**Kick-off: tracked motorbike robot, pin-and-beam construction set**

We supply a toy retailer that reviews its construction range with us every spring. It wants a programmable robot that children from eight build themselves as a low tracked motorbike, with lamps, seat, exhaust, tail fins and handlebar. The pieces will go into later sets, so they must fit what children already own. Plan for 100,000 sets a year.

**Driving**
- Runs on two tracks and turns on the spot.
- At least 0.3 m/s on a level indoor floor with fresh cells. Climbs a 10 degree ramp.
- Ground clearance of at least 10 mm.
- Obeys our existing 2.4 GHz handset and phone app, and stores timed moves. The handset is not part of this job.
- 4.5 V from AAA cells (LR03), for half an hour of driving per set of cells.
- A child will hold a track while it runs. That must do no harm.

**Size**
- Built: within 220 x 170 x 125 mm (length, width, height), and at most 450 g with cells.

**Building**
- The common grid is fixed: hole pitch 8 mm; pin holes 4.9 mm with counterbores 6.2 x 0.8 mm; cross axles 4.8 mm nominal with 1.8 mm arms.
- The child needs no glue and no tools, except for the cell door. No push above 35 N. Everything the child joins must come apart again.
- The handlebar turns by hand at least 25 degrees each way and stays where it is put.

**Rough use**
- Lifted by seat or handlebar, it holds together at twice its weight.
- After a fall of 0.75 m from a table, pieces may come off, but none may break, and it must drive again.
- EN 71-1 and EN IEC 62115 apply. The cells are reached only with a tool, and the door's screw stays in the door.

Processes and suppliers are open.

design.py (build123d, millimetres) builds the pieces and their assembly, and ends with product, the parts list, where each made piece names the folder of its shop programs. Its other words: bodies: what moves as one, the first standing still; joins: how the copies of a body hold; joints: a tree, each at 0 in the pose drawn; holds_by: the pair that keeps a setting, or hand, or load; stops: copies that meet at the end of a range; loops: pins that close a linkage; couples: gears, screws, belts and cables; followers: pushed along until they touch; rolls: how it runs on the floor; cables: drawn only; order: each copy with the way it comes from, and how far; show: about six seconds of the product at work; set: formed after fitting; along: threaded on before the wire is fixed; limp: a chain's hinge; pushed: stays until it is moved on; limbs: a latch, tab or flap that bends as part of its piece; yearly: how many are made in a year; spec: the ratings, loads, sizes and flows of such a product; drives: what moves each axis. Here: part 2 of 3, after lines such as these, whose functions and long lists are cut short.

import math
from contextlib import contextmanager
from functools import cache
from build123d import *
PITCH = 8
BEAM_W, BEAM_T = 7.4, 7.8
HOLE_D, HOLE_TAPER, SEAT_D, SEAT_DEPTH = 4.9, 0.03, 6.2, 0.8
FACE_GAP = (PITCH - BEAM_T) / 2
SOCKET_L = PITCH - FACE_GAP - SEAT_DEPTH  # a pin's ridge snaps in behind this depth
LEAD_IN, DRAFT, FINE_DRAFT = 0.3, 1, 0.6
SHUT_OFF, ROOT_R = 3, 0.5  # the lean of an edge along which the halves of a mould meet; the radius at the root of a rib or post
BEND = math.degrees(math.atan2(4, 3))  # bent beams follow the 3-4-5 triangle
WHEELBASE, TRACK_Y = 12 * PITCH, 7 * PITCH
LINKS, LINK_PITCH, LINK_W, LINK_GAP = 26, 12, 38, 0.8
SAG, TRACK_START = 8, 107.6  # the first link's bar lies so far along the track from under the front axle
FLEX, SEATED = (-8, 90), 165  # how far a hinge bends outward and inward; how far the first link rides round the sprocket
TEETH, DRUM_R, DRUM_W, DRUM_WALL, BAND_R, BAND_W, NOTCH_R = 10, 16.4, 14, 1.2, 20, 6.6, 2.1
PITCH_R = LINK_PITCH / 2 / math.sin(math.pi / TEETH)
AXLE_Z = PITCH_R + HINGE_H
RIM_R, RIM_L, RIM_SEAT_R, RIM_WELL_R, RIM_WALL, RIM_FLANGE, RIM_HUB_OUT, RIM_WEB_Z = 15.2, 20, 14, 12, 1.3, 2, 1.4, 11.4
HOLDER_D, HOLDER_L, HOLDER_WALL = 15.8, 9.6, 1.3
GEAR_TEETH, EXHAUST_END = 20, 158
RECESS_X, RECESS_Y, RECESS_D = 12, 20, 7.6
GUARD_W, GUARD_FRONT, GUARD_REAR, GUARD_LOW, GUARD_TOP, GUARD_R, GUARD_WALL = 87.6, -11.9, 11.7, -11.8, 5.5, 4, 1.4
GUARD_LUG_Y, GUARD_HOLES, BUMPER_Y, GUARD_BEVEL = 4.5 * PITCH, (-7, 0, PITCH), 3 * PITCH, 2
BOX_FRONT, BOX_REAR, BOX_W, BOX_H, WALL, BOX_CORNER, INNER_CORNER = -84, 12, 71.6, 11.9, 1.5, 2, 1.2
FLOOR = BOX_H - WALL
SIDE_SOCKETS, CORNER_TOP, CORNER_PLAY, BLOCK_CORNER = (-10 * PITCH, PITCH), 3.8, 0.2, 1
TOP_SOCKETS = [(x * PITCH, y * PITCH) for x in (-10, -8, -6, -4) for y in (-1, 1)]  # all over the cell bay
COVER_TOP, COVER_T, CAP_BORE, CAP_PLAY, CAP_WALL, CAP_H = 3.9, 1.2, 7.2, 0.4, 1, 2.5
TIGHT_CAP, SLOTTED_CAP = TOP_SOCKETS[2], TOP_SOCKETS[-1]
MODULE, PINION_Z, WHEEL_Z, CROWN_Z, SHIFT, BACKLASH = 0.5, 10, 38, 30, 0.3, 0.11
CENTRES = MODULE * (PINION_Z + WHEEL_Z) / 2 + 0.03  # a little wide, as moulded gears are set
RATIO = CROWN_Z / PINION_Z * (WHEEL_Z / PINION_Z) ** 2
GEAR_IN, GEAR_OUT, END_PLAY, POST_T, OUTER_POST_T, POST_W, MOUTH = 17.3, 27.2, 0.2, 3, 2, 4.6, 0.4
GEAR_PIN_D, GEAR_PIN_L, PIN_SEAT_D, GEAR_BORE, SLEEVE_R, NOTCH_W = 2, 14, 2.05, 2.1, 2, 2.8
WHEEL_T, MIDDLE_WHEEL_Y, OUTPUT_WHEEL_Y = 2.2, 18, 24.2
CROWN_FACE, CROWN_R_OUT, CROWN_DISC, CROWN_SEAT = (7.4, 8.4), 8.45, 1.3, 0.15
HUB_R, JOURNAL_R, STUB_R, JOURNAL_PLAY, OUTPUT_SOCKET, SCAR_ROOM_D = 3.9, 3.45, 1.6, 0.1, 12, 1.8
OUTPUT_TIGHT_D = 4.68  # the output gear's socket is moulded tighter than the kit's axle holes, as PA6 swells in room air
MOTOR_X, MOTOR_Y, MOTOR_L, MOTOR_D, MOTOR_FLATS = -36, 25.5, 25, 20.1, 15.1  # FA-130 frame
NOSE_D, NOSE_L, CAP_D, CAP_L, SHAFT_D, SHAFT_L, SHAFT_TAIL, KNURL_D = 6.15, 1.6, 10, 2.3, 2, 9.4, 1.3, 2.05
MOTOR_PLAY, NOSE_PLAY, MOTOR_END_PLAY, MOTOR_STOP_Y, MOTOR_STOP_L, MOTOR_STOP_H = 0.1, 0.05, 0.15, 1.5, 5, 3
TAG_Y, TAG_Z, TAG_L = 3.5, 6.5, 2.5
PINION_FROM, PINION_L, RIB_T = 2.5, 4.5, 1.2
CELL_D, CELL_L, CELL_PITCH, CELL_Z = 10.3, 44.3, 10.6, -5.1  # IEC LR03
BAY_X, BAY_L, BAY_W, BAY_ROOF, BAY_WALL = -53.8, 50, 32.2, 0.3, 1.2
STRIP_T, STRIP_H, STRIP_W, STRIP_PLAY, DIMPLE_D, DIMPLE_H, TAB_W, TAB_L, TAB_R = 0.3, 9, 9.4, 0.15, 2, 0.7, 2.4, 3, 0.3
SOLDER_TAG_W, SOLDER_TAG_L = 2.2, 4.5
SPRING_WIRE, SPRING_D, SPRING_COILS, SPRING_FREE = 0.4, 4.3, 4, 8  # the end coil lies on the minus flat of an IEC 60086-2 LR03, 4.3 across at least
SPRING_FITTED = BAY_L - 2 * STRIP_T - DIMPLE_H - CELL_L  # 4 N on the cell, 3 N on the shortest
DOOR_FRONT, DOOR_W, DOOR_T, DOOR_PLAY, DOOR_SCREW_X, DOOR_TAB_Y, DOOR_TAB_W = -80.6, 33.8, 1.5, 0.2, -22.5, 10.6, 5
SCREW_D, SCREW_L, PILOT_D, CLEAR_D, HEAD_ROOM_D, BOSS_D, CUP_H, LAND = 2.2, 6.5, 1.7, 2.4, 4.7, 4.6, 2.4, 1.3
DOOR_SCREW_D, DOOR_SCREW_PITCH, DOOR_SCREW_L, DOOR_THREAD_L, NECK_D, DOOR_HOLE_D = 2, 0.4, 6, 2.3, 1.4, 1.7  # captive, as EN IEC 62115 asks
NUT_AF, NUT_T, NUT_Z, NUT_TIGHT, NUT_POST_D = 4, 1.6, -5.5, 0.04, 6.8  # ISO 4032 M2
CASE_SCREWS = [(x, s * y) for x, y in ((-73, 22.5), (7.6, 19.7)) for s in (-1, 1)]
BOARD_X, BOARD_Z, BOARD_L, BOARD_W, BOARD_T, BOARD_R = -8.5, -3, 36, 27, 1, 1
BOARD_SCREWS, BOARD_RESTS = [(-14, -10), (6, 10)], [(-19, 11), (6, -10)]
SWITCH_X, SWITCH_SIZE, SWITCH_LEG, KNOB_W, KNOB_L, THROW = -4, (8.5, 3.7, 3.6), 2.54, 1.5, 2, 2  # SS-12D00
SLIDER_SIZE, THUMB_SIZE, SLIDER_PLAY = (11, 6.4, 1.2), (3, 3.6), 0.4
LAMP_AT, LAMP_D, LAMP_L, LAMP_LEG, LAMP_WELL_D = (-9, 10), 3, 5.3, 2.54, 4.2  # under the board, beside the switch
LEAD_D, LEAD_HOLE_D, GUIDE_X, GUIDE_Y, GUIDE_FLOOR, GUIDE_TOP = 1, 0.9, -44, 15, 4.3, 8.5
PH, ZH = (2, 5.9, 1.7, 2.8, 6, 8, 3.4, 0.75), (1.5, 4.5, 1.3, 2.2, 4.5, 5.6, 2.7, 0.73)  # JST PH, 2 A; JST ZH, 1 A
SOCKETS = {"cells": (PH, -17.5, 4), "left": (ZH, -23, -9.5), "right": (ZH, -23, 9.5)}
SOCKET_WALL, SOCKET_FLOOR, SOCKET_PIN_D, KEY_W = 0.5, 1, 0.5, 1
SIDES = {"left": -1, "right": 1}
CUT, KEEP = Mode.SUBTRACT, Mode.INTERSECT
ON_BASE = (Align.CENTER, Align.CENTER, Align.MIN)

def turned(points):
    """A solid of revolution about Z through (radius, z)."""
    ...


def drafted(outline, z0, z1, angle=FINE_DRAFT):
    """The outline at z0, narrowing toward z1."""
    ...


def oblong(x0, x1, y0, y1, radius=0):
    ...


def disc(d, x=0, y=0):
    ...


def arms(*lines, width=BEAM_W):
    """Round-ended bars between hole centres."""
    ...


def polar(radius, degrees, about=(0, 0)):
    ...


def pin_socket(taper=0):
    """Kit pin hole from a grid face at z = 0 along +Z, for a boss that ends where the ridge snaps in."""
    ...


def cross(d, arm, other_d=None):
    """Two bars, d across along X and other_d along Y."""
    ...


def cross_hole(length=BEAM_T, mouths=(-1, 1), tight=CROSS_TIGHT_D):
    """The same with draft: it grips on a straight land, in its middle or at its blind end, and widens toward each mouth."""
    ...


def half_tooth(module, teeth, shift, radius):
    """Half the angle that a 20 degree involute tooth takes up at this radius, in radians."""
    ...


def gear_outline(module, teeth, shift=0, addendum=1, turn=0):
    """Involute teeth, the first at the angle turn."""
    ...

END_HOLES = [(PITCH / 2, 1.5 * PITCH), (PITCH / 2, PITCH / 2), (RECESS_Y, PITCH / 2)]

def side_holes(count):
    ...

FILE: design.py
def guard_room(inset, rear=GUARD_REAR):
    """All that lies behind and under the guard's face."""
    with BuildPart() as part:
        with BuildSketch(Plane.XZ) as side:
            front, top = GUARD_FRONT + inset, GUARD_TOP - inset
            Polygon((front, -4 * PITCH), (rear, -4 * PITCH), (rear, top), (front, top), align=None)
            fillet(side.vertices().sort_by_distance((front, top))[0], GUARD_R - inset)
        extrude(amount=GUARD_W, both=True)
    return part.part


GUARD_LEAN = math.tan(math.radians(FINE_DRAFT)) * (GUARD_REAR - GUARD_FRONT)


def guard_edge(x):
    """The height of the lower edge at each end of the guard's top, which rises toward the rear."""
    return GUARD_TOP - GUARD_WALL - GUARD_LEAN + (x - GUARD_FRONT - GUARD_R) * math.tan(math.radians(SHUT_OFF))


def make_guard():
    """Front guard, about the idler axis: an angle that spans both side beams, with a lug beside each."""
    with BuildPart() as lugs:
        for side in (-1, 1):
            with Locations(Plane.YZ):
                add(drafted(oblong(side * (GUARD_LUG_Y - SOCKET_L - 0.15), side * (GUARD_LUG_Y + 0.05), -BEAM_W / 2 - GUARD_LEAN, GUARD_TOP + 1), GUARD_FRONT, GUARD_REAR, 0.5))
        add(guard_room(GUARD_WALL / 2), mode=KEEP)
    with BuildPart() as part:
        with BuildSketch(Plane.XZ) as angle:
            inner, under = GUARD_FRONT + GUARD_WALL, GUARD_TOP - GUARD_WALL
            Polygon((GUARD_FRONT, GUARD_LOW), (inner, GUARD_LOW), (inner, under - GUARD_LEAN), (GUARD_REAR, under), (GUARD_REAR, GUARD_TOP + GUARD_LEAN), (GUARD_FRONT, GUARD_TOP), align=None)
            fillet(angle.vertices().sort_by_distance((GUARD_FRONT, GUARD_TOP))[0], GUARD_R)
            fillet(angle.vertices().sort_by_distance((inner, under))[0], GUARD_R - GUARD_WALL)
        extrude(amount=GUARD_W / 2, both=True)
        with Locations(Plane.YZ):
            add(drafted(oblong(-GUARD_W / 2, GUARD_W / 2, 2 * GUARD_LOW, 2 * GUARD_TOP), GUARD_REAR, GUARD_FRONT), mode=KEEP)
        add(lugs.part)
        for side in (-1, 1):
            for x in (GUARD_FRONT + GUARD_R, GUARD_REAR):  # a bevel of 1 in 2 under each end of the top
                y, z = GUARD_W / 2 - math.tan(math.radians(FINE_DRAFT)) * (GUARD_REAR - x), guard_edge(x)
                with BuildSketch(Plane.YZ.offset(x)):
                    Polygon((side * (y - GUARD_BEVEL), z - GUARD_BEVEL / 2), (side * (y + GUARD_BEVEL), z - GUARD_BEVEL / 2), (side * (y + GUARD_BEVEL), z + GUARD_BEVEL / 2), align=None)
            loft(mode=CUT)
            with Locations(Plane.YZ):
                add(drafted(disc(BEAM_W, side * BUMPER_Y, -PITCH), GUARD_FRONT, GUARD_FRONT - FACE_GAP + SOCKET_L, DRAFT))
            with Locations(Plane((GUARD_FRONT - FACE_GAP, side * BUMPER_Y, -PITCH), z_dir=(1, 0, 0))):
                add(pin_socket(HOLE_TAPER), mode=CUT)
            with Locations(*[Plane((x, side * GUARD_LUG_Y, 0), z_dir=(0, -side, 0)) for x in GUARD_HOLES]):
                add(pin_socket(), mode=CUT)
    return part.part


# ================================================================ Power box
BAY_FRONT, BAY_REAR = BAY_X - BAY_L / 2, BAY_X + BAY_L / 2
MIDDLE_X, CROWN_X = -CENTRES, -2 * CENTRES
POST_IN, POST_OUT = GEAR_IN - END_PLAY, GEAR_OUT + END_PLAY
GEAR_PIN_Y = (GEAR_IN + GEAR_OUT) / 2
CORNER_Y = 4.5 * PITCH - SOCKET_L
CUP_D = HEAD_ROOM_D + 2 * RIB_T
DOOR_SEAT = -BOX_H + CUP_H + LAND
TERMINALS = {"minus": (BAY_FRONT, -CELL_PITCH, 1), "plus": (BAY_REAR, CELL_PITCH, -1)}
CELLS = [(-CELL_PITCH, 1), (0, -1), (CELL_PITCH, 1)]  # each with the way that its plus pole points
SOLDER_TAG_X = (SOLDER_TAG_W - STRIP_W) / 2  # at the edge of an end contact that lies toward the motors
PIN_PLACES = [(x, side) for x in (MIDDLE_X, CROWN_X) for side in (-1, 1)]
BRIDGES = [(BAY_FRONT, CELL_PITCH / 2, 1), (BAY_REAR, -CELL_PITCH / 2, -1)]


def box_outline(inset=0):
    return oblong(BOX_FRONT + inset, BOX_REAR - inset, inset - BOX_W / 2, BOX_W / 2 - inset, max(BOX_CORNER - inset, INNER_CORNER))


def corners(grow=0):
    """The four corners that carry the side sockets."""
    return [oblong(x + way * (BEAM_W / 2 + grow), x - way * PITCH, side * (CORNER_Y - grow), side * 5 * PITCH) for x, way in zip(SIDE_SOCKETS, (1, -1)) for side in (-1, 1)]


def corner_notches():
    """Where the upper shell sits over those corners; their leaning sides lead it on."""
    return [drafted(corner, 0, CORNER_TOP + 0.1, SHUT_OFF) for corner in corners(CORNER_PLAY)]


def motor_section(play=0):
    with BuildSketch() as sketch:
        Circle(MOTOR_D / 2 + play)
        Rectangle(MOTOR_FLATS + 2 * play, 2 * MOTOR_D, mode=KEEP)
    return sketch.sketch


def seat(place, radius, length):
    """A half-round seat about the Z axis of place, which lies in the parting. Its mouth is chamfered."""
    with BuildPart() as part:
        with BuildSketch(place):
            Circle(radius)
            foot = math.sqrt(radius ** 2 - MOUTH ** 2) - 0.05
            Polygon((-foot, -MOUTH), (foot, -MOUTH), (radius + MOUTH, 0.05), (-radius - MOUTH, 0.05), align=None)
        extrude(amount=length / 2, both=True)
    return part.part


def across(x, y):
    return Plane((x, y, 0), x_dir=(-1, 0, 0), z_dir=(0, 1, 0))


def lengthwise(x, y):
    return Plane((x, y, 0), x_dir=(0, 1, 0), z_dir=(1, 0, 0))


def post(x0, x1, y0, y1, top=0, lead_in=0):
    """A post or rib on the floor, with these sizes at the parting."""
    grow = math.tan(math.radians(FINE_DRAFT)) * FLOOR
    with BuildPart() as part:
        add(drafted(oblong(min(x0, x1) - grow, max(x0, x1) + grow, min(y0, y1) - grow, max(y0, y1) + grow), -FLOOR, top))
        if lead_in:
            chamfer(part.edges().group_by(Axis.Z)[-1], lead_in)
    return part.part


def rooted(feature, z=-FLOOR):
    """A post or boss that stands on a floor at z, with a radius round its root."""
    floor = Plane((0, 0, z), z_dir=(0, 0, -z))
    with BuildPart() as part:
        with BuildSketch(floor):
            Circle(2 * BOX_W)
        extrude(amount=-WALL)
        add(feature)
        fillet([edge for wire in part.faces().filter_by(floor).sort_by(SortBy.AREA)[-2].inner_wires() for edge in wire.edges()], ROOT_R)
        split(bisect_by=floor)
    return part.part


def pin_way(x, side):
    """The way of a gear pin: by a notch in the side wall and a chamfered hole in the outer post, into a blind hole in the inner one."""
    r, bottom, mouth = PIN_SEAT_D / 2, GEAR_PIN_Y - GEAR_PIN_L / 2 - END_PLAY, POST_OUT + OUTER_POST_T
    with BuildPart() as part:
        with Locations(Plane((x, 0, 0), x_dir=(1, 0, 0), z_dir=(0, side, 0))):
            add(turned([(0, bottom), (r, bottom), (r, mouth - LEAD_IN), (r + LEAD_IN, mouth), (r + LEAD_IN, BOX_W), (0, BOX_W)]))
    return part.part


def wall_notch(x, side, play=0):
    """Where a gear pin passes the side wall of the lower shell."""
    return drafted(oblong(x - NOTCH_W / 2 + play, x + NOTCH_W / 2 - play, side * (BOX_W / 2 - WALL - 1), side * (BOX_W / 2 + 1)), 0, play - NOTCH_W / 2, DRAFT)


def half_case(blocks=()):
    """What both shells share, drawn as the lower: the tub, the bearings of the output gears and the cradles of the motors. The blocks stay standing in its corners."""
    with BuildPart() as part:
        add(drafted(box_outline(), 0, -BOX_H, DRAFT))
        chamfer(part.edges().group_by(Axis.Z)[0], 0.6)
        with BuildPart(mode=CUT) as room:
            add(drafted(box_outline(WALL), 0, -FLOOR, DRAFT))
            for block in blocks:
                add(block, mode=CUT)
                fillet([edge for edge in room.edges(Select.NEW) if -FLOOR + 1 < edge.center().Z < -1], BLOCK_CORNER)
            fillet(room.edges().group_by(Axis.Z)[0], WALL / 2)
        add(list(blocks))
        for side in (-1, 1):
            y, flat = side * MOTOR_Y, MOTOR_FLATS / 2 + MOTOR_PLAY
            add([post(x, x + RIB_T, side * (BAY_W / 2 + 0.6), side * (BOX_W / 2 - 0.9)) for x in (MOTOR_X + MOTOR_END_PLAY, MOTOR_X - 0.7 * MOTOR_L)])
            fillet(part.edges(Select.NEW), ROOT_R)
            add(rooted(post(-POST_W / 2 - 1, POST_W / 2 + 1, side * POST_IN, side * (POST_IN - POST_T))))
            with BuildSketch(lengthwise(MOTOR_X - 1, y)):
                add(motor_section(MOTOR_PLAY))
                Polygon((-flat, -2 * MOUTH), (flat, -2 * MOUTH), (flat + MOUTH, 0.05), (-flat - MOUTH, 0.05), align=None)
                add(oblong(-side * MOTOR_D, 0, -FLOOR + 3.5, 1))
            extrude(amount=-MOTOR_L + 2, mode=CUT)
            add(seat(lengthwise(MOTOR_X, y), NOSE_D / 2 + NOSE_PLAY, 2 * NOSE_L), mode=CUT)
            add(seat(across(0, side * (GEAR_PIN_Y - GEAR_PIN_L / 2 + PITCH / 2)), STUB_R + JOURNAL_PLAY, PITCH), mode=CUT)
            with Locations(across(0, side * (POST_IN - POST_T))):  # the bearing's end is open in the middle, for the gate's scar on the stub
                Cylinder(SCAR_ROOM_D / 2, POST_T, mode=CUT)
            add(seat(across(0, side * BOX_W / 2), JOURNAL_R + JOURNAL_PLAY, 4 * WALL), mode=CUT)
    return part.part


def door_outline(grow=0):
    with BuildSketch() as sketch:
        add(oblong(DOOR_FRONT - 1.5 * grow, BAY_REAR + 0.8 + grow, -DOOR_W / 2 - grow, DOOR_W / 2 + grow, 1))
        add(arms(((BAY_REAR - PITCH, 0), (DOOR_SCREW_X, 0)), width=CUP_D + 1 + 2 * grow))
    return sketch.sketch


def bay_outline(grow=0, radius=0):
    return oblong(BAY_FRONT - grow, BAY_REAR + grow, -BAY_W / 2 - grow, BAY_W / 2 + grow, radius)


def tab_windows():
    """Where the door's tabs pass the seat and the bay's wall, on the floor of the box."""
    with BuildSketch(Plane.XY.offset(-FLOOR)) as sketch:
        with Locations(*[((BOX_FRONT + WALL + BAY_FRONT) / 2 + 0.2, side * DOOR_TAB_Y) for side in (-1, 1)]):
            Rectangle(BAY_FRONT - BOX_FRONT - WALL - 0.1, DOOR_TAB_W + 0.6)
    return sketch.sketch


def corner_pockets(grow=0):
    return [oblong(x - 2.2 - grow, x + 2.2 + grow, side * (CORNER_Y + 1.3 - grow), side * (BOX_W / 2 - WALL - 0.1 + grow), 0.6) for x in SIDE_SOCKETS for side in (-1, 1)]


def screw_post(diameter, x, y):
    """The outline of a case screw's post; those at the rear are tied into the wall."""
    with BuildSketch() as sketch:
        add(disc(diameter, x, y))
        if x > 0:
            add(oblong(x, BOX_REAR - 2 * WALL / 3, y - 0.4 * diameter, y + 0.4 * diameter))
    return sketch.sketch


def make_lower_shell():
    outside = drafted(box_outline(), 0, -BOX_H, DRAFT) + drafted(box_outline(), 0, CORNER_TOP, DRAFT)
    with BuildPart() as part:
        add(half_case([drafted(corner, -FLOOR - 0.5, CORNER_TOP, 0.5) & outside for corner in corners()]))
        # The gear pins stand in closed holes of this shell, so that one moulding gives their centres
        for x, side in PIN_PLACES:
            for y, thick in ((POST_IN, -POST_T), (POST_OUT, OUTER_POST_T)):
                add(rooted(post(x - POST_W / 2, x + POST_W / 2, side * y, side * (y + thick), POST_W / 2, MOUTH)))
        add([cutter(x, side) for x, side in PIN_PLACES for cutter in (pin_way, wall_notch)], mode=CUT)
        # The corner blocks are cored, and have the sockets for the side beams
        for pocket in corner_pockets():
            add(drafted(pocket, -BOX_H, -CORNER_TOP, DRAFT), mode=CUT)
        with Locations(*[Plane((x, side * 4.5 * PITCH, 0), z_dir=(0, -side, 0)) for x in SIDE_SOCKETS for side in (-1, 1)]):
            add(drafted(disc(BEAM_W - 0.3), 2 * SEAT_DEPTH, FACE_GAP))  # a pad, shaped by the socket's side core, gives the counterbore its full depth
            add(pin_socket(), mode=CUT)
        # Cell bay, open underneath, and the seat of its door
        add(rooted(drafted(door_outline(DOOR_PLAY + RIB_T), -FLOOR, RIB_T - FLOOR)))
        hood = drafted(bay_outline(BAY_WALL + 0.1, BAY_WALL + 0.4), -FLOOR, BAY_ROOF + BAY_WALL)
        with BuildPart():  # the radius at its root stops at the windows of the door's tabs
            add(rooted(hood, RIB_T - FLOOR))
            extrude(tab_windows(), amount=2 * RIB_T, mode=CUT)
        add(hood)
        with BuildSketch(mode=Mode.PRIVATE) as boss:  # over the door's cup, tied into the bay's wall
            add(disc(CUP_D + 2 * DOOR_PLAY + 2 * RIB_T, DOOR_SCREW_X))
            add(oblong(BAY_REAR + BAY_WALL / 2, DOOR_SCREW_X, -CUP_D / 2, CUP_D / 2))
        add(drafted(boss.sketch, -FLOOR, DOOR_SEAT + RIB_T))
        add(drafted(disc(NUT_POST_D, DOOR_SCREW_X), DOOR_SEAT, BOARD_Z))
        with BuildPart(mode=CUT) as bay:
            add(drafted(bay_outline(0.1), -BOX_H, BAY_ROOF, 0.5))
            fillet(bay.edges().filter_by(Axis.X).group_by(Axis.Z)[-1], BAY_WALL / 2)
        with BuildSketch(Plane.XY.offset(-BOX_H)):
            add(door_outline(DOOR_PLAY))
        extrude(amount=DOOR_T, mode=CUT)
        add(drafted(disc(CUP_D + 2 * DOOR_PLAY, DOOR_SCREW_X), -BOX_H, DOOR_SEAT), mode=CUT)
        with Locations((DOOR_SCREW_X, 0, DOOR_SEAT)):
            Cylinder(CLEAR_D / 2, 2 * SCREW_L, align=ON_BASE, mode=CUT)
        with BuildSketch(Plane((DOOR_SCREW_X, 0, NUT_Z))):  # pocket of the door's nut, which the board closes; the screw reaches a nut that lies against the board
            RegularPolygon((NUT_AF - NUT_TIGHT) / 2, 6, major_radius=False)
        extrude(amount=NUT_T, mode=CUT)
        with BuildSketch(Plane((DOOR_SCREW_X, 0, NUT_Z + NUT_T))):
            RegularPolygon((NUT_AF - NUT_TIGHT) / 2, 6, major_radius=False)
        extrude(amount=BOARD_Z - NUT_Z - NUT_T, taper=-10, mode=CUT)
        extrude(tab_windows(), amount=RIB_T, mode=CUT)
        # Lips that guide the contacts by their edges, and windows for their tabs
        for x, y, way in TERMINALS.values():
            for a, b in ((-BAY_W / 2 - 0.5, -BAY_W / 2 + 1.7), (BAY_W / 2 + 0.5, BAY_W / 2 - 1.7), (y / 2 - 1.5, y / 2 + 1.5)):
                add(drafted(oblong(x - way * 0.5, x + way * 1.5, a, b), BAY_ROOF, -BOX_H + DOOR_T), mode=Mode.ADD)
        for (x, y, way), width in [(t, STRIP_W) for t in TERMINALS.values()] + [(b, STRIP_W + CELL_PITCH) for b in BRIDGES]:
            back, front = x - way * 0.02, x + way * (STRIP_T + STRIP_PLAY)
            add(drafted(oblong(back, front, y - (width + STRIP_PLAY) / 2, y + (width + STRIP_PLAY) / 2), BAY_ROOF, -BOX_H, -FINE_DRAFT), mode=CUT)
            with BuildSketch(Plane.XY.offset(BAY_ROOF)):
                for at, wide in [(y, TAB_W)] + [(y + way * SOLDER_TAG_X, SOLDER_TAG_W)] * (width == STRIP_W):
                    add(oblong(back, front, at - wide / 2 - STRIP_PLAY, at + wide / 2 + STRIP_PLAY))
            extrude(amount=2 * BAY_WALL, mode=CUT)
        # Forks that hold the leads
        for side in (-1, 1):
            add(drafted(oblong(GUIDE_X - 0.9, GUIDE_X + 0.9, side * GUIDE_Y - 1.8, side * GUIDE_Y + 1.8), BAY_ROOF + BAY_WALL, GUIDE_TOP))
            with Locations((GUIDE_X, side * GUIDE_Y)):
                add(drafted(oblong(-RIB_T, RIB_T, -LEAD_D / 2, LEAD_D / 2), GUIDE_FLOOR, GUIDE_TOP, -FINE_DRAFT), mode=CUT)
        # Seats of the board, slot of the slider, the lamp's well, which ends against the board, wells of the case screws
        with Locations(*BOARD_SCREWS):
            add(rooted(drafted(disc(BOSS_D + 0.2), -FLOOR, BOARD_Z)))
            add(drafted(disc(PILOT_D + 0.05), BOARD_Z, BOARD_Z - SCREW_L - 1, 0.5), mode=CUT)
        with Locations(*BOARD_RESTS):
            add(rooted(drafted(disc(2.2), -FLOOR, BOARD_Z)))
        with Locations((SWITCH_X, 0, -BOX_H)):
            Box(THUMB_SIZE[0] + THROW + 2 * SLIDER_PLAY, THUMB_SIZE[1] + SLIDER_PLAY, WALL, align=ON_BASE, mode=CUT)
        add(rooted(drafted(disc(LAMP_WELL_D + 2 * RIB_T, *LAMP_AT), -FLOOR, BOARD_Z)))
        add(drafted(disc(LAMP_WELL_D, *LAMP_AT), -BOX_H, BOARD_Z, -FINE_DRAFT), mode=CUT)
        for x, y in CASE_SCREWS:
            add(rooted(drafted(screw_post(CUP_D, x, y), -FLOOR, 0, DRAFT)))
        with Locations(*CASE_SCREWS):
            add(drafted(disc(HEAD_ROOM_D + 0.2), -BOX_H, -WALL, DRAFT), mode=CUT)
            Cylinder(CLEAR_D / 2, 4 * WALL, mode=CUT)
    return part.part


def make_upper_shell():
    with BuildPart() as part:
        add(half_case().mirror(Plane.XY))
        for x, side in PIN_PLACES:  # a rib keeps each gear pin in, and a tongue closes the notch by which it came
            add(post(x - RIB_T / 2, x + RIB_T / 2, side * (POST_OUT + OUTER_POST_T + END_PLAY), side * (BOX_W / 2 - 0.9), GEAR_PIN_D / 2, LEAD_IN).mirror(Plane.XY))
            fillet(part.edges(Select.NEW), ROOT_R)
            add(wall_notch(x, side, 0.1) & (drafted(box_outline(), 0, -BOX_H, DRAFT) - drafted(box_outline(WALL - 0.1), 0, -BOX_H, DRAFT)))
        for side in (-1, 1):  # two low ribs stand end on behind each motor's end bell, between its tags, and take the motor's blow in a fall
            back = MOTOR_X - MOTOR_L - MOTOR_END_PLAY - END_PLAY
            for y in (side * MOTOR_Y - MOTOR_STOP_Y, side * MOTOR_Y + MOTOR_STOP_Y):
                add(rooted(post(back, back - MOTOR_STOP_L, y - RIB_T / 2, y + RIB_T / 2, MOTOR_STOP_H - FLOOR, MOUTH)).mirror(Plane.XY))
        for x, y in TOP_SOCKETS:
            boss = drafted(disc(BEAM_W, x, y), FLOOR, 1.5 * PITCH - SOCKET_L, DRAFT)
            add(rooted(boss, FLOOR) if x - BEAM_W / 2 > BOX_FRONT + WALL else boss)  # the first two stand in the front wall
        with Locations(*[Plane((x, y, 1.5 * PITCH), z_dir=(0, 0, -1)) for x, y in TOP_SOCKETS]):
            add(pin_socket(HOLE_TAPER), mode=CUT)
        for x, y in CASE_SCREWS:
            add(rooted(drafted(screw_post(BOSS_D + 0.4, x, y), FLOOR, 0, DRAFT), FLOOR))
            add(drafted(disc(PILOT_D + 0.1, x, y), 0, FLOOR), mode=CUT)
        add(corner_notches(), mode=CUT)
        with BuildSketch():  # the ribs clear the cell bay
            add(bay_outline(BAY_WALL + 0.3))
        extrude(amount=BAY_ROOF + BAY_WALL + 0.3, mode=CUT)
    return part.part


def make_socket_cover():
    """Its caps go over the inner ends of the top sockets, and make them blind. Two ribs stand on the roof of the cell bay.
    One round cap is pressed on; a slotted one, in line with it, keeps the cover from turning; the others stand clear."""
    xs, r, front = [x for x, _ in TOP_SOCKETS], (CAP_BORE + CAP_PLAY) / 2 + CAP_WALL, BOX_FRONT + WALL + 0.2
    line = math.degrees(math.atan2(SLOTTED_CAP[1] - TIGHT_CAP[1], SLOTTED_CAP[0] - TIGHT_CAP[0]))
    with BuildPart() as part:
        add(drafted(oblong(front - r, max(xs) + r + 0.1, -PITCH - r - 0.1, PITCH + r + 0.1, r), COVER_TOP, COVER_TOP - COVER_T, DRAFT))
        for centre in TOP_SOCKETS:
            with BuildPart(mode=Mode.PRIVATE) as cap:
                Cone(r, r - 0.05, CAP_H, align=ON_BASE)
                with BuildSketch():
                    Circle((CAP_BORE if centre == TIGHT_CAP else CAP_BORE + CAP_PLAY) / 2)
                    if centre == SLOTTED_CAP:
                        Rectangle(2 * r, CAP_BORE, rotation=line, mode=KEEP)
                extrude(amount=CAP_H, mode=CUT)
                chamfer(cap.faces().sort_by(Axis.Z)[-1].inner_wires()[0].edges(), LEAD_IN)
            with Locations((*centre, COVER_TOP)):
                add(cap.part)
        for y in (-PITCH, PITCH):
            add(drafted(oblong(min(xs), max(xs) + 2, y - RIB_T / 2, y + RIB_T / 2), COVER_TOP - COVER_T, BAY_ROOF + BAY_WALL + 0.05, DRAFT))
        split(bisect_by=Plane.YZ.offset(front))  # the box's front wall closes the first two caps
    return part.part


def make_door():
    """The thread of its screw is driven once through the narrow hole, and can't fall back out."""
    with BuildPart() as part:
        with BuildSketch(Plane.XY.offset(-BOX_H)):
            add(door_outline())
        extrude(amount=DOOR_T)
        add(drafted(disc(CUP_D, DOOR_SCREW_X), -BOX_H, DOOR_SEAT))
        add(drafted(disc(HEAD_ROOM_D, DOOR_SCREW_X), -BOX_H, -BOX_H + CUP_H), mode=CUT)
        with Locations((DOOR_SCREW_X, 0, -BOX_H)):
            Cylinder(DOOR_HOLE_D / 2, 2 * SCREW_L, align=ON_BASE, mode=CUT)
        for side in (-1, 1):
            with BuildSketch(Plane.XZ.offset(side * DOOR_TAB_Y)):
                root, tip = DOOR_FRONT + 1.1, DOOR_FRONT - 1.3
                Polygon((root, -FLOOR - 0.5), (root, -FLOOR + 1.05), (tip, -FLOOR + 1.05), (tip, -FLOOR + 0.05), (DOOR_FRONT, -FLOOR + 0.05), (DOOR_FRONT, -FLOOR - 0.5), align=None)
            extrude(amount=DOOR_TAB_W / 2, both=True)
    return part.part


def make_slider():
    """Stands on the floor of the box; its thumb piece passes through, and its cup takes the switch's knob."""
    top = BOARD_Z - SWITCH_SIZE[2] + FLOOR - 0.2
    with BuildPart() as part:
        Box(*SLIDER_SIZE, align=ON_BASE)
        add(drafted(oblong(-2, 2, -2, 2, 0.6), 0, top, DRAFT))
        with BuildSketch():
            Rectangle(*THUMB_SIZE)
        extrude(amount=-WALL - 0.8)
        with BuildSketch(Plane.XY.offset(top)):
            Rectangle(KNOB_W + 0.15, KNOB_W + 0.15)
        extrude(amount=-KNOB_L - 0.2, mode=CUT)
    return part.part


def pinion_outline():
    return gear_outline(MODULE, PINION_Z, SHIFT, 0.8, 180 / PINION_Z)


def wheel_outline():
    return gear_outline(MODULE, WHEEL_Z, -SHIFT)


def make_motor_pinion():
    with BuildPart() as part:
        extrude(pinion_outline(), amount=PINION_L)
        add(turned([(0, 0), (SHAFT_D / 2 + 0.15, 0), (SHAFT_D / 2 - 0.02, LEAD_IN), (SHAFT_D / 2 - 0.02, PINION_L), (0, PINION_L)]), mode=CUT)
    return part.part


CROWN_ROOT, CROWN_TIP = 3.2, 2.2  # from the motor's axis
CROWN_DISC_Z = MOTOR_Y - CROWN_ROOT - GEAR_IN


def make_crown_gear():
    """Face gear and pinion in one; z runs outward. The thrust of its teeth seats it on the inner post."""
    def tooth_section(radius):
        rolls = radius * PINION_Z / CROWN_Z
        slope = math.tan(math.acos(MODULE * PINION_Z / 2 * math.cos(math.radians(20)) / rolls))
        half = rolls * (math.pi / PINION_Z - half_tooth(MODULE, PINION_Z, SHIFT, rolls)) - BACKLASH / 2
        root, tip = half + slope * (CROWN_ROOT - rolls), max(half - slope * (rolls - CROWN_TIP), 0.08)
        root, top = min(root, math.pi * radius / CROWN_Z - 0.1), CROWN_DISC_Z + CROWN_ROOT - CROWN_TIP
        with BuildSketch(Plane.YZ.offset(radius)) as section:
            Polygon((-root, CROWN_DISC_Z), (root, CROWN_DISC_Z), (tip, top), (-tip, top), align=None)
        return section.sketch

    with BuildPart() as tooth:
        loft([tooth_section(r) for r in CROWN_FACE])
    with BuildPart() as part:
        with BuildSketch(Plane.XY.offset(-CROWN_SEAT)):
            add(pinion_outline())
        extrude(amount=CROWN_SEAT + CROWN_DISC_Z - CROWN_DISC)
        with Locations((0, 0, CROWN_DISC_Z - CROWN_DISC)):
            Cylinder(CROWN_R_OUT, CROWN_DISC, align=ON_BASE)
        add(drafted(disc(2 * SLEEVE_R), CROWN_DISC_Z, GEAR_OUT - GEAR_IN))
        with PolarLocations(0, CROWN_Z):
            add(tooth.part)
        Cylinder(GEAR_BORE / 2, 2 * (GEAR_OUT - GEAR_IN), mode=CUT)
    return part.part


def make_middle_gear():
    start = MIDDLE_WHEEL_Y - GEAR_IN
    with BuildPart() as part:
        Cylinder(SLEEVE_R, start, align=ON_BASE)
        with BuildSketch(Plane.XY.offset(start)):
            add(wheel_outline())
        extrude(amount=WHEEL_T)
        with BuildSketch(Plane.XY.offset(start + WHEEL_T)):
            add(pinion_outline())
        extrude(amount=GEAR_OUT - MIDDLE_WHEEL_Y - WHEEL_T)
        Cylinder(GEAR_BORE / 2, GEAR_OUT - GEAR_IN, align=ON_BASE, mode=CUT)
    return part.part


def make_output_gear():
    """Its hub runs in the side wall and takes a kit axle; z runs outward from the wheel's inner face."""
    stub, shoulder, end = (y - OUTPUT_WHEEL_Y for y in (GEAR_PIN_Y - GEAR_PIN_L / 2 + END_PLAY, BOX_W / 2 - WALL - 2 * END_PLAY, BOX_W / 2))
    with BuildPart() as part:
        extrude(wheel_outline(), amount=WHEEL_T)
        add(turned([(0, stub), (STUB_R - LEAD_IN, stub), (STUB_R, stub + LEAD_IN), (STUB_R, stub + 2), (STUB_R + 0.1, -1.6), (JOURNAL_R, -1.6), (JOURNAL_R, 0),
                    (HUB_R, WHEEL_T), (HUB_R - 0.1, shoulder), (JOURNAL_R, shoulder), (JOURNAL_R, end), (0, end)]))
        with Locations((0, 0, end - OUTPUT_SOCKET / 2)):
            add(cross_hole(OUTPUT_SOCKET, (1,), OUTPUT_TIGHT_D), mode=CUT)
    return part.part


TAB_FROM = STRIP_H + BAY_WALL + 0.05 - TAB_R  # where a contact's tab starts to bend
DIMPLE_Y = STRIP_H - BAY_ROOF + CELL_Z
FLAT_L = TAB_FROM + math.pi / 2 * (TAB_R + STRIP_T / 2) + TAB_L
SOLDER_TAG_END = STRIP_H + BAY_WALL + SOLDER_TAG_L
EYE_Y = SOLDER_TAG_END - SOLDER_TAG_W / 2


def contact(cells, bent=True):
    """A plate on the XY plane with a dimple for each cell, which meets a plus pole or centres a spring. Its tab is bent over after fitting.
    An end contact also has a solder tag, which stays upright with its eye 3.4 clear of the plastic."""
    half, places = (STRIP_W + (cells - 1) * CELL_PITCH) / 2, [((k - (cells - 1) / 2) * CELL_PITCH, DIMPLE_Y) for k in range(cells)]
    with BuildPart() as part:
        with BuildSketch():
            add(oblong(-half, half, 0, STRIP_H))
            add(oblong(-TAB_W / 2, TAB_W / 2, 0, TAB_FROM if bent else FLAT_L))
            if cells == 1:
                add(oblong(-half, SOLDER_TAG_W - half, 0, SOLDER_TAG_END))
                add(disc(LEAD_HOLE_D, SOLDER_TAG_X, EYE_Y), mode=CUT)
        extrude(amount=STRIP_T)
        for z, mode in ((STRIP_T, Mode.ADD), (0, CUT)):
            with Locations(*[(x, y, z) for x, y in places]):
                Cone(DIMPLE_D / 2 + DIMPLE_H, DIMPLE_D / 2, DIMPLE_H, align=ON_BASE, mode=mode)
        if bent:
            with BuildSketch(Plane.YZ):
                with Locations((TAB_FROM, STRIP_T + TAB_R)):
                    Circle(TAB_R + STRIP_T)
                    Circle(TAB_R, mode=CUT)
                    Rectangle(1, 1, align=(Align.MIN, Align.MAX), mode=KEEP)
                add(oblong(TAB_FROM + TAB_R, TAB_FROM + TAB_R + STRIP_T, STRIP_T + TAB_R, STRIP_T + TAB_R + TAB_L))
            extrude(amount=TAB_W / 2, both=True)
    return part.part


def make_end_contact():
    return contact(1)


def make_bridge_contact():
    return contact(2)


def make_cell_spring():
    with BuildPart() as part:
        with BuildSketch():
            Circle(SPRING_D / 2)
            Circle(SPRING_D / 2 - SPRING_WIRE, mode=CUT)
        extrude(amount=SPRING_FITTED)
    return part.part


def on_board(x, y):
    return x - BOARD_X, y


SWITCH_LEGS = [(SWITCH_X + k * SWITCH_LEG, 0) for k in (-1, 0, 1)]
LAMP_LEGS = [(LAMP_AT[0] + k * LAMP_LEG / 2, LAMP_AT[1]) for k in (-1, 1)]
SOCKET_PINS = {name: [(x, y + k * size[0] / 2) for k in (1, -1)] for name, (size, x, y) in SOCKETS.items()}


def make_board():
    with BuildPart() as part:
        with BuildSketch():
            RectangleRounded(BOARD_L, BOARD_W, BOARD_R)
            with Locations(*[on_board(*p) for p in BOARD_SCREWS]):
                Circle(CLEAR_D / 2, mode=CUT)
            with Locations(*[on_board(*p) for p in SWITCH_LEGS + LAMP_LEGS]):
                Circle(LEAD_HOLE_D / 2, mode=CUT)
            for name, (size, _, _) in SOCKETS.items():
                with Locations(*[on_board(*p) for p in SOCKET_PINS[name]]):
                    Circle(size[-1] / 2, mode=CUT)
        extrude(amount=BOARD_T)
    return part.part

# ---- Bought parts
def make_motor():
    with BuildPart() as part:
        extrude(motor_section(), amount=-MOTOR_L)
        Cylinder(NOSE_D / 2, NOSE_L, align=ON_BASE)
        with Locations((0, 0, -MOTOR_L - CAP_L)):
            Cylinder(CAP_D / 2, CAP_L, align=ON_BASE)
        with Locations(*[(x, TAG_Z, -MOTOR_L - TAG_L) for x in (-TAG_Y, TAG_Y)]):
            Box(1.5, 0.3, TAG_L, align=ON_BASE)
        with Locations((0, 0, -MOTOR_L - CAP_L)):
            Cylinder(SHAFT_D / 2 + 0.03, CAP_L + MOTOR_L + NOSE_L, align=ON_BASE, mode=CUT)
    return part.part


def make_motor_shaft():
    r, tail = SHAFT_D / 2, -MOTOR_L - CAP_L - SHAFT_TAIL
    with BuildPart() as part:
        add(turned([(0, tail), (r, tail), (r, SHAFT_L - 0.2), (r - 0.2, SHAFT_L), (0, SHAFT_L)]))
        with BuildSketch(Plane.XY.offset(PINION_FROM + LEAD_IN)):  # straight knurl under the pinion
            with PolarLocations(KNURL_D / 2 - 0.15, 12):
                RegularPolygon(0.15, 4)
        extrude(amount=PINION_L - LEAD_IN)
    return part.part


def make_gear_pin():
    r = GEAR_PIN_D / 2
    return turned([(0, 0), (r - 0.2, 0), (r, 0.2), (r, GEAR_PIN_L - 0.2), (r - 0.2, GEAR_PIN_L), (0, GEAR_PIN_L)])


def make_cell():
    r, can = CELL_D / 2, CELL_L - 1.2
    return turned([(0, 0), (r - 0.4, 0), (r, 0.5), (r, can - 0.5), (r - 0.4, can), (1.85, can), (1.85, CELL_L), (0, CELL_L)])


def make_screw():
    r = SCREW_D / 2
    with BuildPart() as part:
        add(turned([(0, -SCREW_L), (0.2, -SCREW_L), (r, -4.74), (r, 0), (2.1, 0), (2.1, 1.06), (1.4, 1.83), (0, 1.83)]))
        with BuildSketch(Plane.XY.offset(1.83)):
            add(cross(2, 0.5))
        extrude(amount=-0.9, mode=CUT)
    return part.part


def make_door_screw():
    """Pan-head screw, threaded at its tip only; its neck slides in the door."""
    r, neck, start = DOOR_SCREW_D / 2, NECK_D / 2, DOOR_THREAD_L - DOOR_SCREW_L
    with BuildPart() as part:
        add(turned([(0, -DOOR_SCREW_L), (r - 0.25, -DOOR_SCREW_L), (r, 0.24 - DOOR_SCREW_L), (r, start), (neck, start), (neck, 0), (2, 0), (2, 0.72), (1.2, 1.6), (0, 1.6)]))
        with BuildSketch(Plane.XY.offset(1.6)):
            add(cross(2, 0.5))
        extrude(amount=-0.9, mode=CUT)
    return part.part


def make_nut():
    with BuildPart() as part:
        with BuildSketch():
            RegularPolygon(NUT_AF / 2, 6, major_radius=False)
        extrude(amount=NUT_T)
        add(turned([(DOOR_SCREW_D / 2, 0), (NUT_AF / 2, 0), (NUT_AF / 2 + 0.4, 0.3), (NUT_AF / 2 + 0.4, NUT_T - 0.3), (NUT_AF / 2, NUT_T), (DOOR_SCREW_D / 2, NUT_T)]), mode=KEEP)
    return part.part


def plug_section(size):
    """The room in a socket, about the middle of its pins; the key lies toward -X."""
    _, length, behind, before, *_ = size
    with BuildSketch() as sketch:
        add(oblong(SOCKET_WALL - before, behind - SOCKET_WALL, SOCKET_WALL - length / 2, length / 2 - SOCKET_WALL))
        add(oblong(-before, 0, -KEY_W / 2, KEY_W / 2))
    return sketch.sketch


def socket(size):
    pitch, length, behind, before, high, _, under, _ = size
    with BuildPart() as part:
        extrude(oblong(-before, behind, -length / 2, length / 2), amount=high)
        with BuildSketch(Plane.XY.offset(SOCKET_FLOOR)):
            add(plug_section(size))
        extrude(amount=high, mode=CUT)
        with Locations(*[(0, k * pitch / 2, -under) for k in (-1, 1)]):
            Cylinder(SOCKET_PIN_D / 2, under + high - 1, align=ON_BASE)
    return part.part


def plug(size):
    """As it sits in its socket; the crimped leads leave at the top."""
    pitch, length, behind, before, high, mated, *_ = size
    with BuildPart() as part:
        with BuildSketch(Plane.XY.offset(SOCKET_FLOOR)):
            add(plug_section(size))
        extrude(amount=high - SOCKET_FLOOR + 0.1)
        with BuildSketch(Plane.XY.offset(high + 0.1)):
            add(oblong(-before, behind, -length / 2, length / 2))
        extrude(amount=mated - high - 0.1)
        with Locations(*[(0, k * pitch / 2) for k in (-1, 1)]):
            Cylinder(SOCKET_PIN_D / 2, high - 0.5, align=ON_BASE, mode=CUT)
    return part.part


def make_cell_socket():
    return socket(PH)


def make_cell_plug():
    return plug(PH)


def make_motor_socket():
    return socket(ZH)


def make_motor_plug():
    return plug(ZH)


def make_lamp():
    """It hangs under the board at z = 0."""
    with BuildPart() as part:
        with Locations((0, 0, LAMP_D / 2 - LAMP_L)):
            Sphere(LAMP_D / 2)
            Cylinder(LAMP_D / 2, LAMP_L - LAMP_D / 2, align=ON_BASE)
        with BuildSketch():
            Circle(LAMP_D / 2 + 0.4)
        extrude(amount=-1)
        with Locations((-LAMP_LEG / 2, 0), (LAMP_LEG / 2, 0)):
            Cylinder(LEAD_HOLE_D / 2 - 0.1, BOARD_T + 1, align=ON_BASE)
    return part.part


def make_switch():
    """Slide switch; it hangs under the board at z = 0."""
    with BuildPart() as part:
        with Locations((0, 0, -SWITCH_SIZE[2])):
            Box(*SWITCH_SIZE, align=ON_BASE)
            Box(KNOB_W + THROW, KNOB_W + 0.1, 1.5, align=ON_BASE, mode=CUT)
        with Locations(*[(x - SWITCH_X, y) for x, y in SWITCH_LEGS]):
            Cylinder(LEAD_HOLE_D / 2 - 0.1, BOARD_T + 1, align=ON_BASE)
    return part.part


def make_switch_knob():
    with BuildPart() as part:
        with Locations((0, 0, -SWITCH_SIZE[2] - KNOB_L)):
            Box(KNOB_W, KNOB_W, KNOB_L + 1.45, align=ON_BASE)
    return part.part


# ================================================================ The build, step by step, on the kit's grid
FORE, AFT, UP, DOWN = Vector(-1, 0, 0), Vector(1, 0, 0), Vector(0, 0, 1), Vector(0, 0, -1)
LEFT, RIGHT = Vector(0, -1, 0), Vector(0, 1, 0)
SLOPE = Vector(math.cos(math.radians(BEND)), 0, math.sin(math.radians(BEND)))
TRAVEL = 240
CLOSING_HINGES = (7, 20)  # one in each straight run; they follow from the others
places, bodies, joins, steps = {}, {"frame": []}, [], [[]]


def spot(x, y, z):
    """A grid point, in modules from the middle of the front axle."""
    return Vector(x * PITCH, y * PITCH, AXLE_Z + z * PITCH)


def grid(x, y, z, z_dir=UP, x_dir=None):
    return Plane(spot(x, y, z), x_dir or (AFT if abs(z_dir.X) < 0.5 else RIGHT), z_dir).location


def in_box(x, y, z, z_dir=UP, x_dir=None):
    return grid((WHEELBASE + x) / PITCH, y / PITCH, z / PITCH, z_dir, x_dir)


def rolled(x, y, z_dir, degrees):
    """On a wheel's axis at x, turned by so many degrees about +y."""
    return Pos(x, y, AXLE_Z) * Rot(0, degrees, 0) * Plane((0, 0, 0), AFT, z_dir).location


def put(piece, place, way=None, body="frame", **step):
    """Adds a copy and its step of assembly; way is the side that it comes from."""
    places.setdefault(piece, []).append(place)
    copy = f"{piece}-{len(places[piece])}"
    bodies.setdefault(body, []).append(copy)
    steps[-1].append({"put": [copy], **({"from": way, "travel": TRAVEL} if way else {}), **step})
    return copy


def with_last():
    """The last two copies are one bought unit, and go in together."""
    steps[-1][-2]["put"] += steps[-1].pop()["put"]


@contextmanager
def aside(name, way=None, **step):
    steps.append([])
    yield
    built = steps.pop()
    steps[-1] += [{"group": name, "steps": built}, {"put": ["@" + name], **({"from": way, "travel": TRAVEL} if way else {}), **step}]


def pin(x, y, z, way, piece="Pin", ridges=None):
    """A pin whose collar lies at this point. It comes from the side way, which is also where a long leg or an axle end points."""
    return put(piece, grid(x, y, z, way, ridges), way)


def through_pin(x, y, z, way, ridges=None):
    """A long pin whose long leg goes in first."""
    return put("Long pin", grid(x, y, z, -way, ridges), way)


@cache
def track_hinges(turn=0):
    """The hinge points of a track about the front axle, when its sprocket has turned so far forward. The play in the hinges lets its upper run sag."""
    reach = ((WHEELBASE / 2) ** 2 + SAG ** 2) / (2 * SAG)
    dip = math.degrees(math.asin(WHEELBASE / 2 / reach))
    wrap, hang = math.radians(180 + dip) * PITCH_R, math.radians(2 * dip) * (reach - PITCH_R)

    def point(s):
        s %= WHEELBASE + 2 * wrap + hang
        if s < WHEELBASE:
            return s, -PITCH_R
        if s < WHEELBASE + wrap:
            return polar(PITCH_R, math.degrees((s - WHEELBASE) / PITCH_R) - 90, (WHEELBASE, 0))
        if s < WHEELBASE + wrap + hang:
            return polar(reach - PITCH_R, dip - 90 - math.degrees((s - WHEELBASE - wrap) / (reach - PITCH_R)), (WHEELBASE / 2, reach - SAG))
        return polar(PITCH_R, 90 - dip + math.degrees((s - WHEELBASE - wrap - hang) / PITCH_R))

    runs = [TRACK_START + math.radians(turn) * PITCH_R + k * (WHEELBASE + 2 * wrap + hang) / LINKS for k in range(LINKS + 1)]
    for _ in range(20):  # evens out the chords
        chords = [math.dist(point(a), point(b)) for a, b in zip(runs, runs[1:])]
        runs = [s + sum(chords) * k / LINKS - sum(chords[:k]) for k, s in enumerate(runs)]
    return [point(s) for s in runs[:0:-1]]


def neighbours(ring):
    return zip(ring, ring[1:] + ring[:1])


def track_bends(turn=0):
    """How far each link after the first is bent inward from the one before."""
    slopes = [math.degrees(math.atan2(a[1] - b[1], b[0] - a[0])) for a, b in neighbours(track_hinges(turn))]
    return [(b - a + 180) % 360 - 180 for a, b in zip(slopes, slopes[1:])]


def track_points(side):
    return [Vector(x, side * TRACK_Y, AXLE_Z + z) for x, z in track_hinges()]


def wheel_turn(x):
    """The turn about +y that puts a wheel's notches under the bars of the track."""
    seated = [math.degrees(math.atan2(z, hx - x)) for hx, z in track_hinges() if abs(math.hypot(hx - x, z) - PITCH_R) < 1e-6]
    step = 360 / TEETH
    return -step - seated[0] - sum((a - seated[0] + step / 2) % step - step / 2 for a in seated) / len(seated) + step * round(seated[0] / step)


SPROCKET_TURN, IDLER_TURN = wheel_turn(WHEELBASE), wheel_turn(0)
ON_IDLER = [k for k in range(1, LINKS + 1) if any(track_hinges(turn)[k - 1][0] < 0 for turn in (0, SEATED))]
STAGE = -WHEEL_Z / PINION_Z

# ---- In the factory: the power box
with aside("power box"):
    lower = put("Lower shell", in_box(0, 0, 0))
    for piece, seats in (("End contact", TERMINALS.values()), ("Bridge contact", BRIDGES)):
        for x, y, way in seats:
            slot = in_box(x, y, BAY_ROOF - STRIP_H, AFT * way, RIGHT * way)
            poles = [cell_y for cell_y, points in CELLS if points == way and abs(cell_y - y) < CELL_PITCH * 0.75]
            with aside(f"{piece.lower()} {'front' if way > 0 else 'rear'}", DOWN):
                plate = put(piece, slot)
                for cell_y in poles:
                    joins.append([put("Cell spring", in_box(x + way * STRIP_T, cell_y, CELL_Z, AFT * way), AFT * way), plate, "solder"])
            joins.append([plate, lower, "stake"])  # its tab is bent over the roof of the bay, not upset
    joins.append([put("Nut", in_box(DOOR_SCREW_X, 0, NUT_Z), UP), lower, "press"])
    put("Slider", in_box(SWITCH_X + THROW / 2, 0, -FLOOR), UP, "slider")
    with aside("board", UP):
        board = put("Board", in_box(BOARD_X, 0, BOARD_Z))
        joins.append([put("Switch", in_box(SWITCH_X, 0, BOARD_Z), DOWN), board, "solder"])
        put("Switch knob", in_box(SWITCH_X + THROW / 2, 0, BOARD_Z), DOWN, "slider")
        with_last()
        joins.append([put("Lamp", in_box(*LAMP_AT, BOARD_Z), DOWN), board, "solder"])
        sockets = {name: put("Cell socket" if size is PH else "Motor socket", in_box(x, y, BOARD_Z + BOARD_T), UP) for name, (size, x, y) in SOCKETS.items()}
        joins += [[copy, board, "solder"] for copy in sockets.values()]
    for x, y in BOARD_SCREWS:
        put("Screw", in_box(x, y, BOARD_Z + BOARD_T), UP)
    for name, side in SIDES.items():
        out = RIGHT * side
        # One axis at a time: each gear is lowered between its posts and slid back into mesh, and its pin goes in through the side wall
        put("Output gear", rolled(WHEELBASE, side * OUTPUT_WHEEL_Y, out, SPROCKET_TURN), UP, f"{name} sprocket")
        for piece, x, ratio, body in (("Middle gear", MIDDLE_X, STAGE, "middle gear"), ("Crown gear", CROWN_X, STAGE ** 2, "crown")):
            put(piece, rolled(WHEELBASE + x, side * GEAR_IN, out, SPROCKET_TURN * ratio), None, f"{name} {body}", path=[FORE, UP * 4 * PITCH])
            put("Gear pin", in_box(x, side * (GEAR_PIN_Y - GEAR_PIN_L / 2), 0, out), out)
        with aside(f"{name} motor", path=[FORE * 3.8, UP * 4 * PITCH]):
            mount, spin = in_box(MOTOR_X, side * MOTOR_Y, 0, AFT), -side * SPROCKET_TURN * RATIO
            put("Motor", mount)
            shaft = put("Motor shaft", mount, None, f"{name} rotor")
            with_last()
            joins.append([put("Motor pinion", mount * Pos(0, 0, PINION_FROM) * Rot(0, 0, spin), AFT, f"{name} rotor"), shaft, "press"])
    for name, (size, x, y) in SOCKETS.items():
        joins.append([put("Cell plug" if size is PH else "Motor plug", in_box(x, y, BOARD_Z + BOARD_T), UP), sockets[name], "press"])
    with aside("upper shell", UP):
        joins.append([put("Upper shell", in_box(0, 0, 0)), put("Socket cover", in_box(0, 0, 0), DOWN), "press"])
    for x, y in CASE_SCREWS:
        put("Screw", in_box(x, y, -WALL, DOWN), DOWN)
    for y, way in CELLS:
        put("Cell", in_box(BAY_X - way * (BAY_L / 2 - STRIP_T - SPRING_FITTED), y, CELL_Z, AFT * way), DOWN)
    put("Door", in_box(0, 0, 0), turn={"at": in_box(DOOR_FRONT - 0.5, 0, -FLOOR).position, "axis": RIGHT, "angle": 8}, path=[[1.3, 0, -0.18], [0, 0, -30]])
    put("Door screw", in_box(DOOR_SCREW_X, 0, -BOX_H + CUP_H, DOWN), DOWN)

# ---- Side beams and front guard
for side in SIDES.values():
    for x in SIDE_SOCKETS:
        pin((WHEELBASE + x) / PITCH, 4.5 * side, 0, RIGHT * side, ridges=UP)
put("Beam 15", grid(0, -5, 0, LEFT), LEFT)
pin(1, -4.5, 0, RIGHT)
put("Guard", grid(0, 0, 0), RIGHT)
pin(1, 4.5, 0, RIGHT)
put("Beam 15", grid(0, 5, 0, RIGHT), RIGHT)

# ---- Two posts on the box carry the spine
for x in (1, 7):
    for side in SIDES.values():
        pin(x + 1, side, 1.5, UP, ridges=RIGHT)
        put("Cross block 2", grid(x, side, 2), UP)
    put("L beam", grid(x, 0, 5, LEFT, DOWN), UP)
    put("Grey axle 3", grid(x, 0, 2, RIGHT), LEFT)
for x, z in ((1, 4), (2, 5), (7, 4), (7, 5), (8, 5)):
    through_pin(x, -0.5, z, LEFT)
SPINE = [("Beam 15", 2, 5, AFT), ("Teal beam 9", 4, 4, AFT), ("Beam 5", 1, 4, UP), ("Beam 3", 13, 4, AFT)]
for piece, x, z, along in SPINE[:3]:
    put(piece, grid(x, -1, z, LEFT, along), LEFT)
for x, z in ((10, 5), (11, 5), (15, 5), (12, 4), (1, 7), (1, 8)):
    pin(x, -0.5, z, RIGHT, "Long pin")
put("Beam 2", grid(1, 0, 6, LEFT, UP), RIGHT)
put("Bent beam", grid(12, 0, 5, LEFT), RIGHT)
put("Beam 3", grid(12, 0, 4, LEFT), RIGHT)
put("Cross block 3", grid(15, 0, 3, LEFT, UP), RIGHT)
for x in (13, 14, 15):
    through_pin(x, -0.5, 4, LEFT)
put("Beam 3", grid(13, -1, 4, LEFT), LEFT)
TURNTABLE = grid(2, 0, 8)
put("Turntable base", TURNTABLE, RIGHT)
through_pin(3, -0.5, 8, LEFT)
for piece, x, z, along in SPINE:
    put(piece, grid(x, 1, z, RIGHT, along), RIGHT)

# ---- Exhaust
with aside("exhaust", AFT):  # the rim grips the axle harder than the block does
    put("Grey axle 5", grid(17, 0, 3, AFT))
    put("Bush", grid(16, 0, 3, AFT), AFT)
    put("Bevel gear", grid(17, 0, 3, AFT), AFT)
    put("Rim", grid(EXHAUST_END / PITCH, 0, 3, FORE), AFT)

# ---- Panels, from the bottom up
for name, side in SIDES.items():
    out, (same, other) = RIGHT * side, "AB" if side < 0 else "BA"
    for x, z, y in ((4, 4, 1.5), (8, 4, 1.5), (11, 4, 1.5), (4, 5, 1.5), (6, 5, 1.5), (12, 5, 1.5), (13, 5, 1.5)):
        pin(x, y * side, z, out)
    with aside(f"{name} side panels", out):
        put("Curved panel", grid(6 + 3.5 * side, 1.5 * side, 1.5, out, AFT * -side))
        pin(9.5, 3 * side, 2, AFT, ridges=UP)
        put(f"Long panel {same}", grid(9.5, 1.5 * side, 1.5, out, AFT), AFT)
    put(f"Flank panel {other}", grid(1.5, 1.5 * side, 3.5, UP, AFT), out)
    put(f"Long panel {same}", grid(1.5, 0.5 * side, 5.5, out, AFT), out)
    put(f"Seat panel {same}", grid(15.5, 1.5 * side, 4.5, UP, FORE), out)
    pin(15.5, 2 * side, 5, AFT, "Axle pin")
    put("Axle joiner", grid(16.5, 2 * side, 5, AFT), AFT)

# ---- Lamp brackets and corner blocks
for side in SIDES.values():
    through_pin(1.5, 2 * side, 4, FORE, ridges=UP)
    pin(2.5, 3 * side, 2, FORE, "Black long pin", UP)
    put("T beam", grid(1, 3 * side, 4, AFT), FORE)
    pin(1.5, 2 * side, 6, FORE, ridges=UP)
    put("Corner block", grid(1, 2 * side, 6, AFT * side, RIGHT * side), FORE)
    for y, z in ((3, 3), (3, 4), (3, 6)):
        pin(0.5, y * side, z, FORE, ridges=RIGHT)
    pin(0.5, 4 * side, 4, FORE, "Axle pin")
    put("Teal beam 2", grid(0, 4 * side, 4, AFT, LEFT * side), FORE)
put("Grey axle 5", grid(1, 0, 5, RIGHT), LEFT)
put("Teal beam 7", grid(0, -3, 3, AFT), FORE)

# ---- Bumper
with aside("bumper", FORE):
    put("Grey axle 5", grid(-2, 0, -1, RIGHT))
    put("Cross block 2", grid(-2, 0, -1, AFT, UP), LEFT)
    for side in SIDES.values():
        put("Tooth", grid(-2, side, -1, RIGHT * side, UP), RIGHT * side)
        put("End connector", grid(-2, 3 * side, -1, AFT, LEFT * side), RIGHT * side)
        pin(-1.5, 3 * side, -1, AFT)
    pin(-2.5, 0, 0, FORE, "Axle pin")
    put("Tooth", grid(-3, 0, 0, FORE, UP), FORE)

# ---- Lamps
for side in SIDES.values():
    pin(-0.5, 2 * side, 3, FORE, "Axle pin")
    lamp = grid(-0.5, 2 * side, 3, FORE) * Pos(0, 0, FACE_GAP + RIM_HUB_OUT)
    put("Rim", lamp, FORE)
    put("Grey axle 2", grid(-2.5, 2 * side, 3, FORE), FORE)
    holder = put("Lamp holder", lamp * Pos(0, 0, RIM_WEB_Z), FORE)
    joins.append([put("Lens", lamp * Pos(0, 0, RIM_WEB_Z + HOLDER_L), FORE), holder, "press"])

# ---- Nose
with aside("nose", FORE):
    put("Cross block 3", grid(-1, 0, 7, LEFT, FORE))
    for x in (-2, -3):
        through_pin(x, -0.5, 7, LEFT)
    for hand, side in zip("AB", SIDES.values()):
        put(f"Nose panel {hand}", grid(0.5, 0.5 * side, 5.5, UP, FORE), RIGHT * side)
    put("Red axle 2", grid(-1, 0, 7.5), UP)
    put("Tooth", grid(-1, 0, 8, UP, FORE), UP)

# ---- Handlebar
with aside("handlebar", UP):
    put("Turntable ring", TURNTABLE, None, "handlebar")
    put("Grey axle 3", grid(1, 0, 10, RIGHT), LEFT, "handlebar")
    put("Axle 9", grid(3, 0, 10, RIGHT), LEFT, "handlebar")
    for name, side in SIDES.items():
        out = RIGHT * side
        put("Clamp block", grid(1, side, 10), out, "handlebar")
        with aside(f"{name} bar end", out):
            put("Split block", grid(2.5, 2.5 * side, 10, AFT), None, "handlebar")
            put("Beam 2", grid(3, 2.5 * side, 10, out, FORE), UP, "handlebar")
        put("Grip", grid(3, 5 * side, 10, UP * side, -out), out, "handlebar")

# ---- Tail fins
FIN_SPOTS = [(Vector(12, 0, 5) + SLOPE * k) for k in (2, 3, 4)]
through_pin(FIN_SPOTS[0].X, -0.5, FIN_SPOTS[0].Z, LEFT)
for side in SIDES.values():
    put("Teal beam 3", grid(FIN_SPOTS[0].X, side, FIN_SPOTS[0].Z, RIGHT, SLOPE), RIGHT * side)
put("Axle 6", grid(*FIN_SPOTS[1], RIGHT, SLOPE), LEFT)
put("Bush", grid(*FIN_SPOTS[2], RIGHT, SLOPE), SLOPE)
put("Axle 6", grid(*FIN_SPOTS[2], RIGHT, SLOPE), LEFT)
for side in SIDES.values():
    for hole in FIN_SPOTS[1:]:
        put("Half bush", grid(hole.X, 1.75 * side, hole.Z, RIGHT, SLOPE), RIGHT * side)
    put("Fin", grid(FIN_SPOTS[1].X, 2.5 * side, FIN_SPOTS[1].Z, LEFT), RIGHT * side)

# ---- Wheels and tracks. The acetal axles run dry in plain beam holes, at 0.3 MPa and 0.05 m/s
for name, side in SIDES.items():
    out, drive, idler = RIGHT * side, f"{name} sprocket", f"{name} idler"
    put("Grey axle 5", rolled(WHEELBASE, side * 5.5 * PITCH, out, SPROCKET_TURN), out, drive)
    put("Axle 6", rolled(0, side * 5.5 * PITCH, out, IDLER_TURN), out, idler)
    put("Bush", rolled(0, side * 3.05 * PITCH, out, IDLER_TURN), None, idler, path=[-out * (PITCH + 1), DOWN * 4 * PITCH])
    for wheel, x, turn, body in (("Sprocket", WHEELBASE, SPROCKET_TURN, drive), ("Idler", 0, IDLER_TURN, idler)):
        for piece, y in (("Bush", TRACK_Y - PITCH), (wheel, TRACK_Y), ("Half bush", TRACK_Y + 0.75 * PITCH)):
            put(piece, rolled(x, side * y, out, turn), out, body)
    track = []
    for k, (bar, eye) in enumerate(neighbours(track_points(side)), 1):
        along = (eye - bar).normalized()
        inward = RIGHT.cross(along)
        track.append(put("Track link", Plane((bar + eye - along * LINK_PITCH) / 2, along, inward).location, None, f"{name} link {k}", path=[-inward * PITCH, out * 2 * LINK_W]))
    # Each link's bar goes between the ears of the one before. The builder snaps the chain together first, and closes it round the wheels
    joins += [[a, b, "snap"] for a, b in neighbours(track)]


# ---- Every pin snaps into the pin holes on its line, and every axle grips the axle holes on its own
def holes(pins=(), axles=()):
    return {"pin": [Vector(*p) for p in pins], "axle": [Vector(*p) for p in axles]}


def panel_holes(count, hand, recesses=(RECESS_X,), ends=(PITCH / 2,)):
    points = [(x, *END_HOLES[0]) for x in side_holes(count)] + [(x, *END_HOLES[2]) for x in recesses] + [(x, *hole) for x in ends for hole in END_HOLES]
    return holes([(x, y * hand, z) for x, y, z in points])
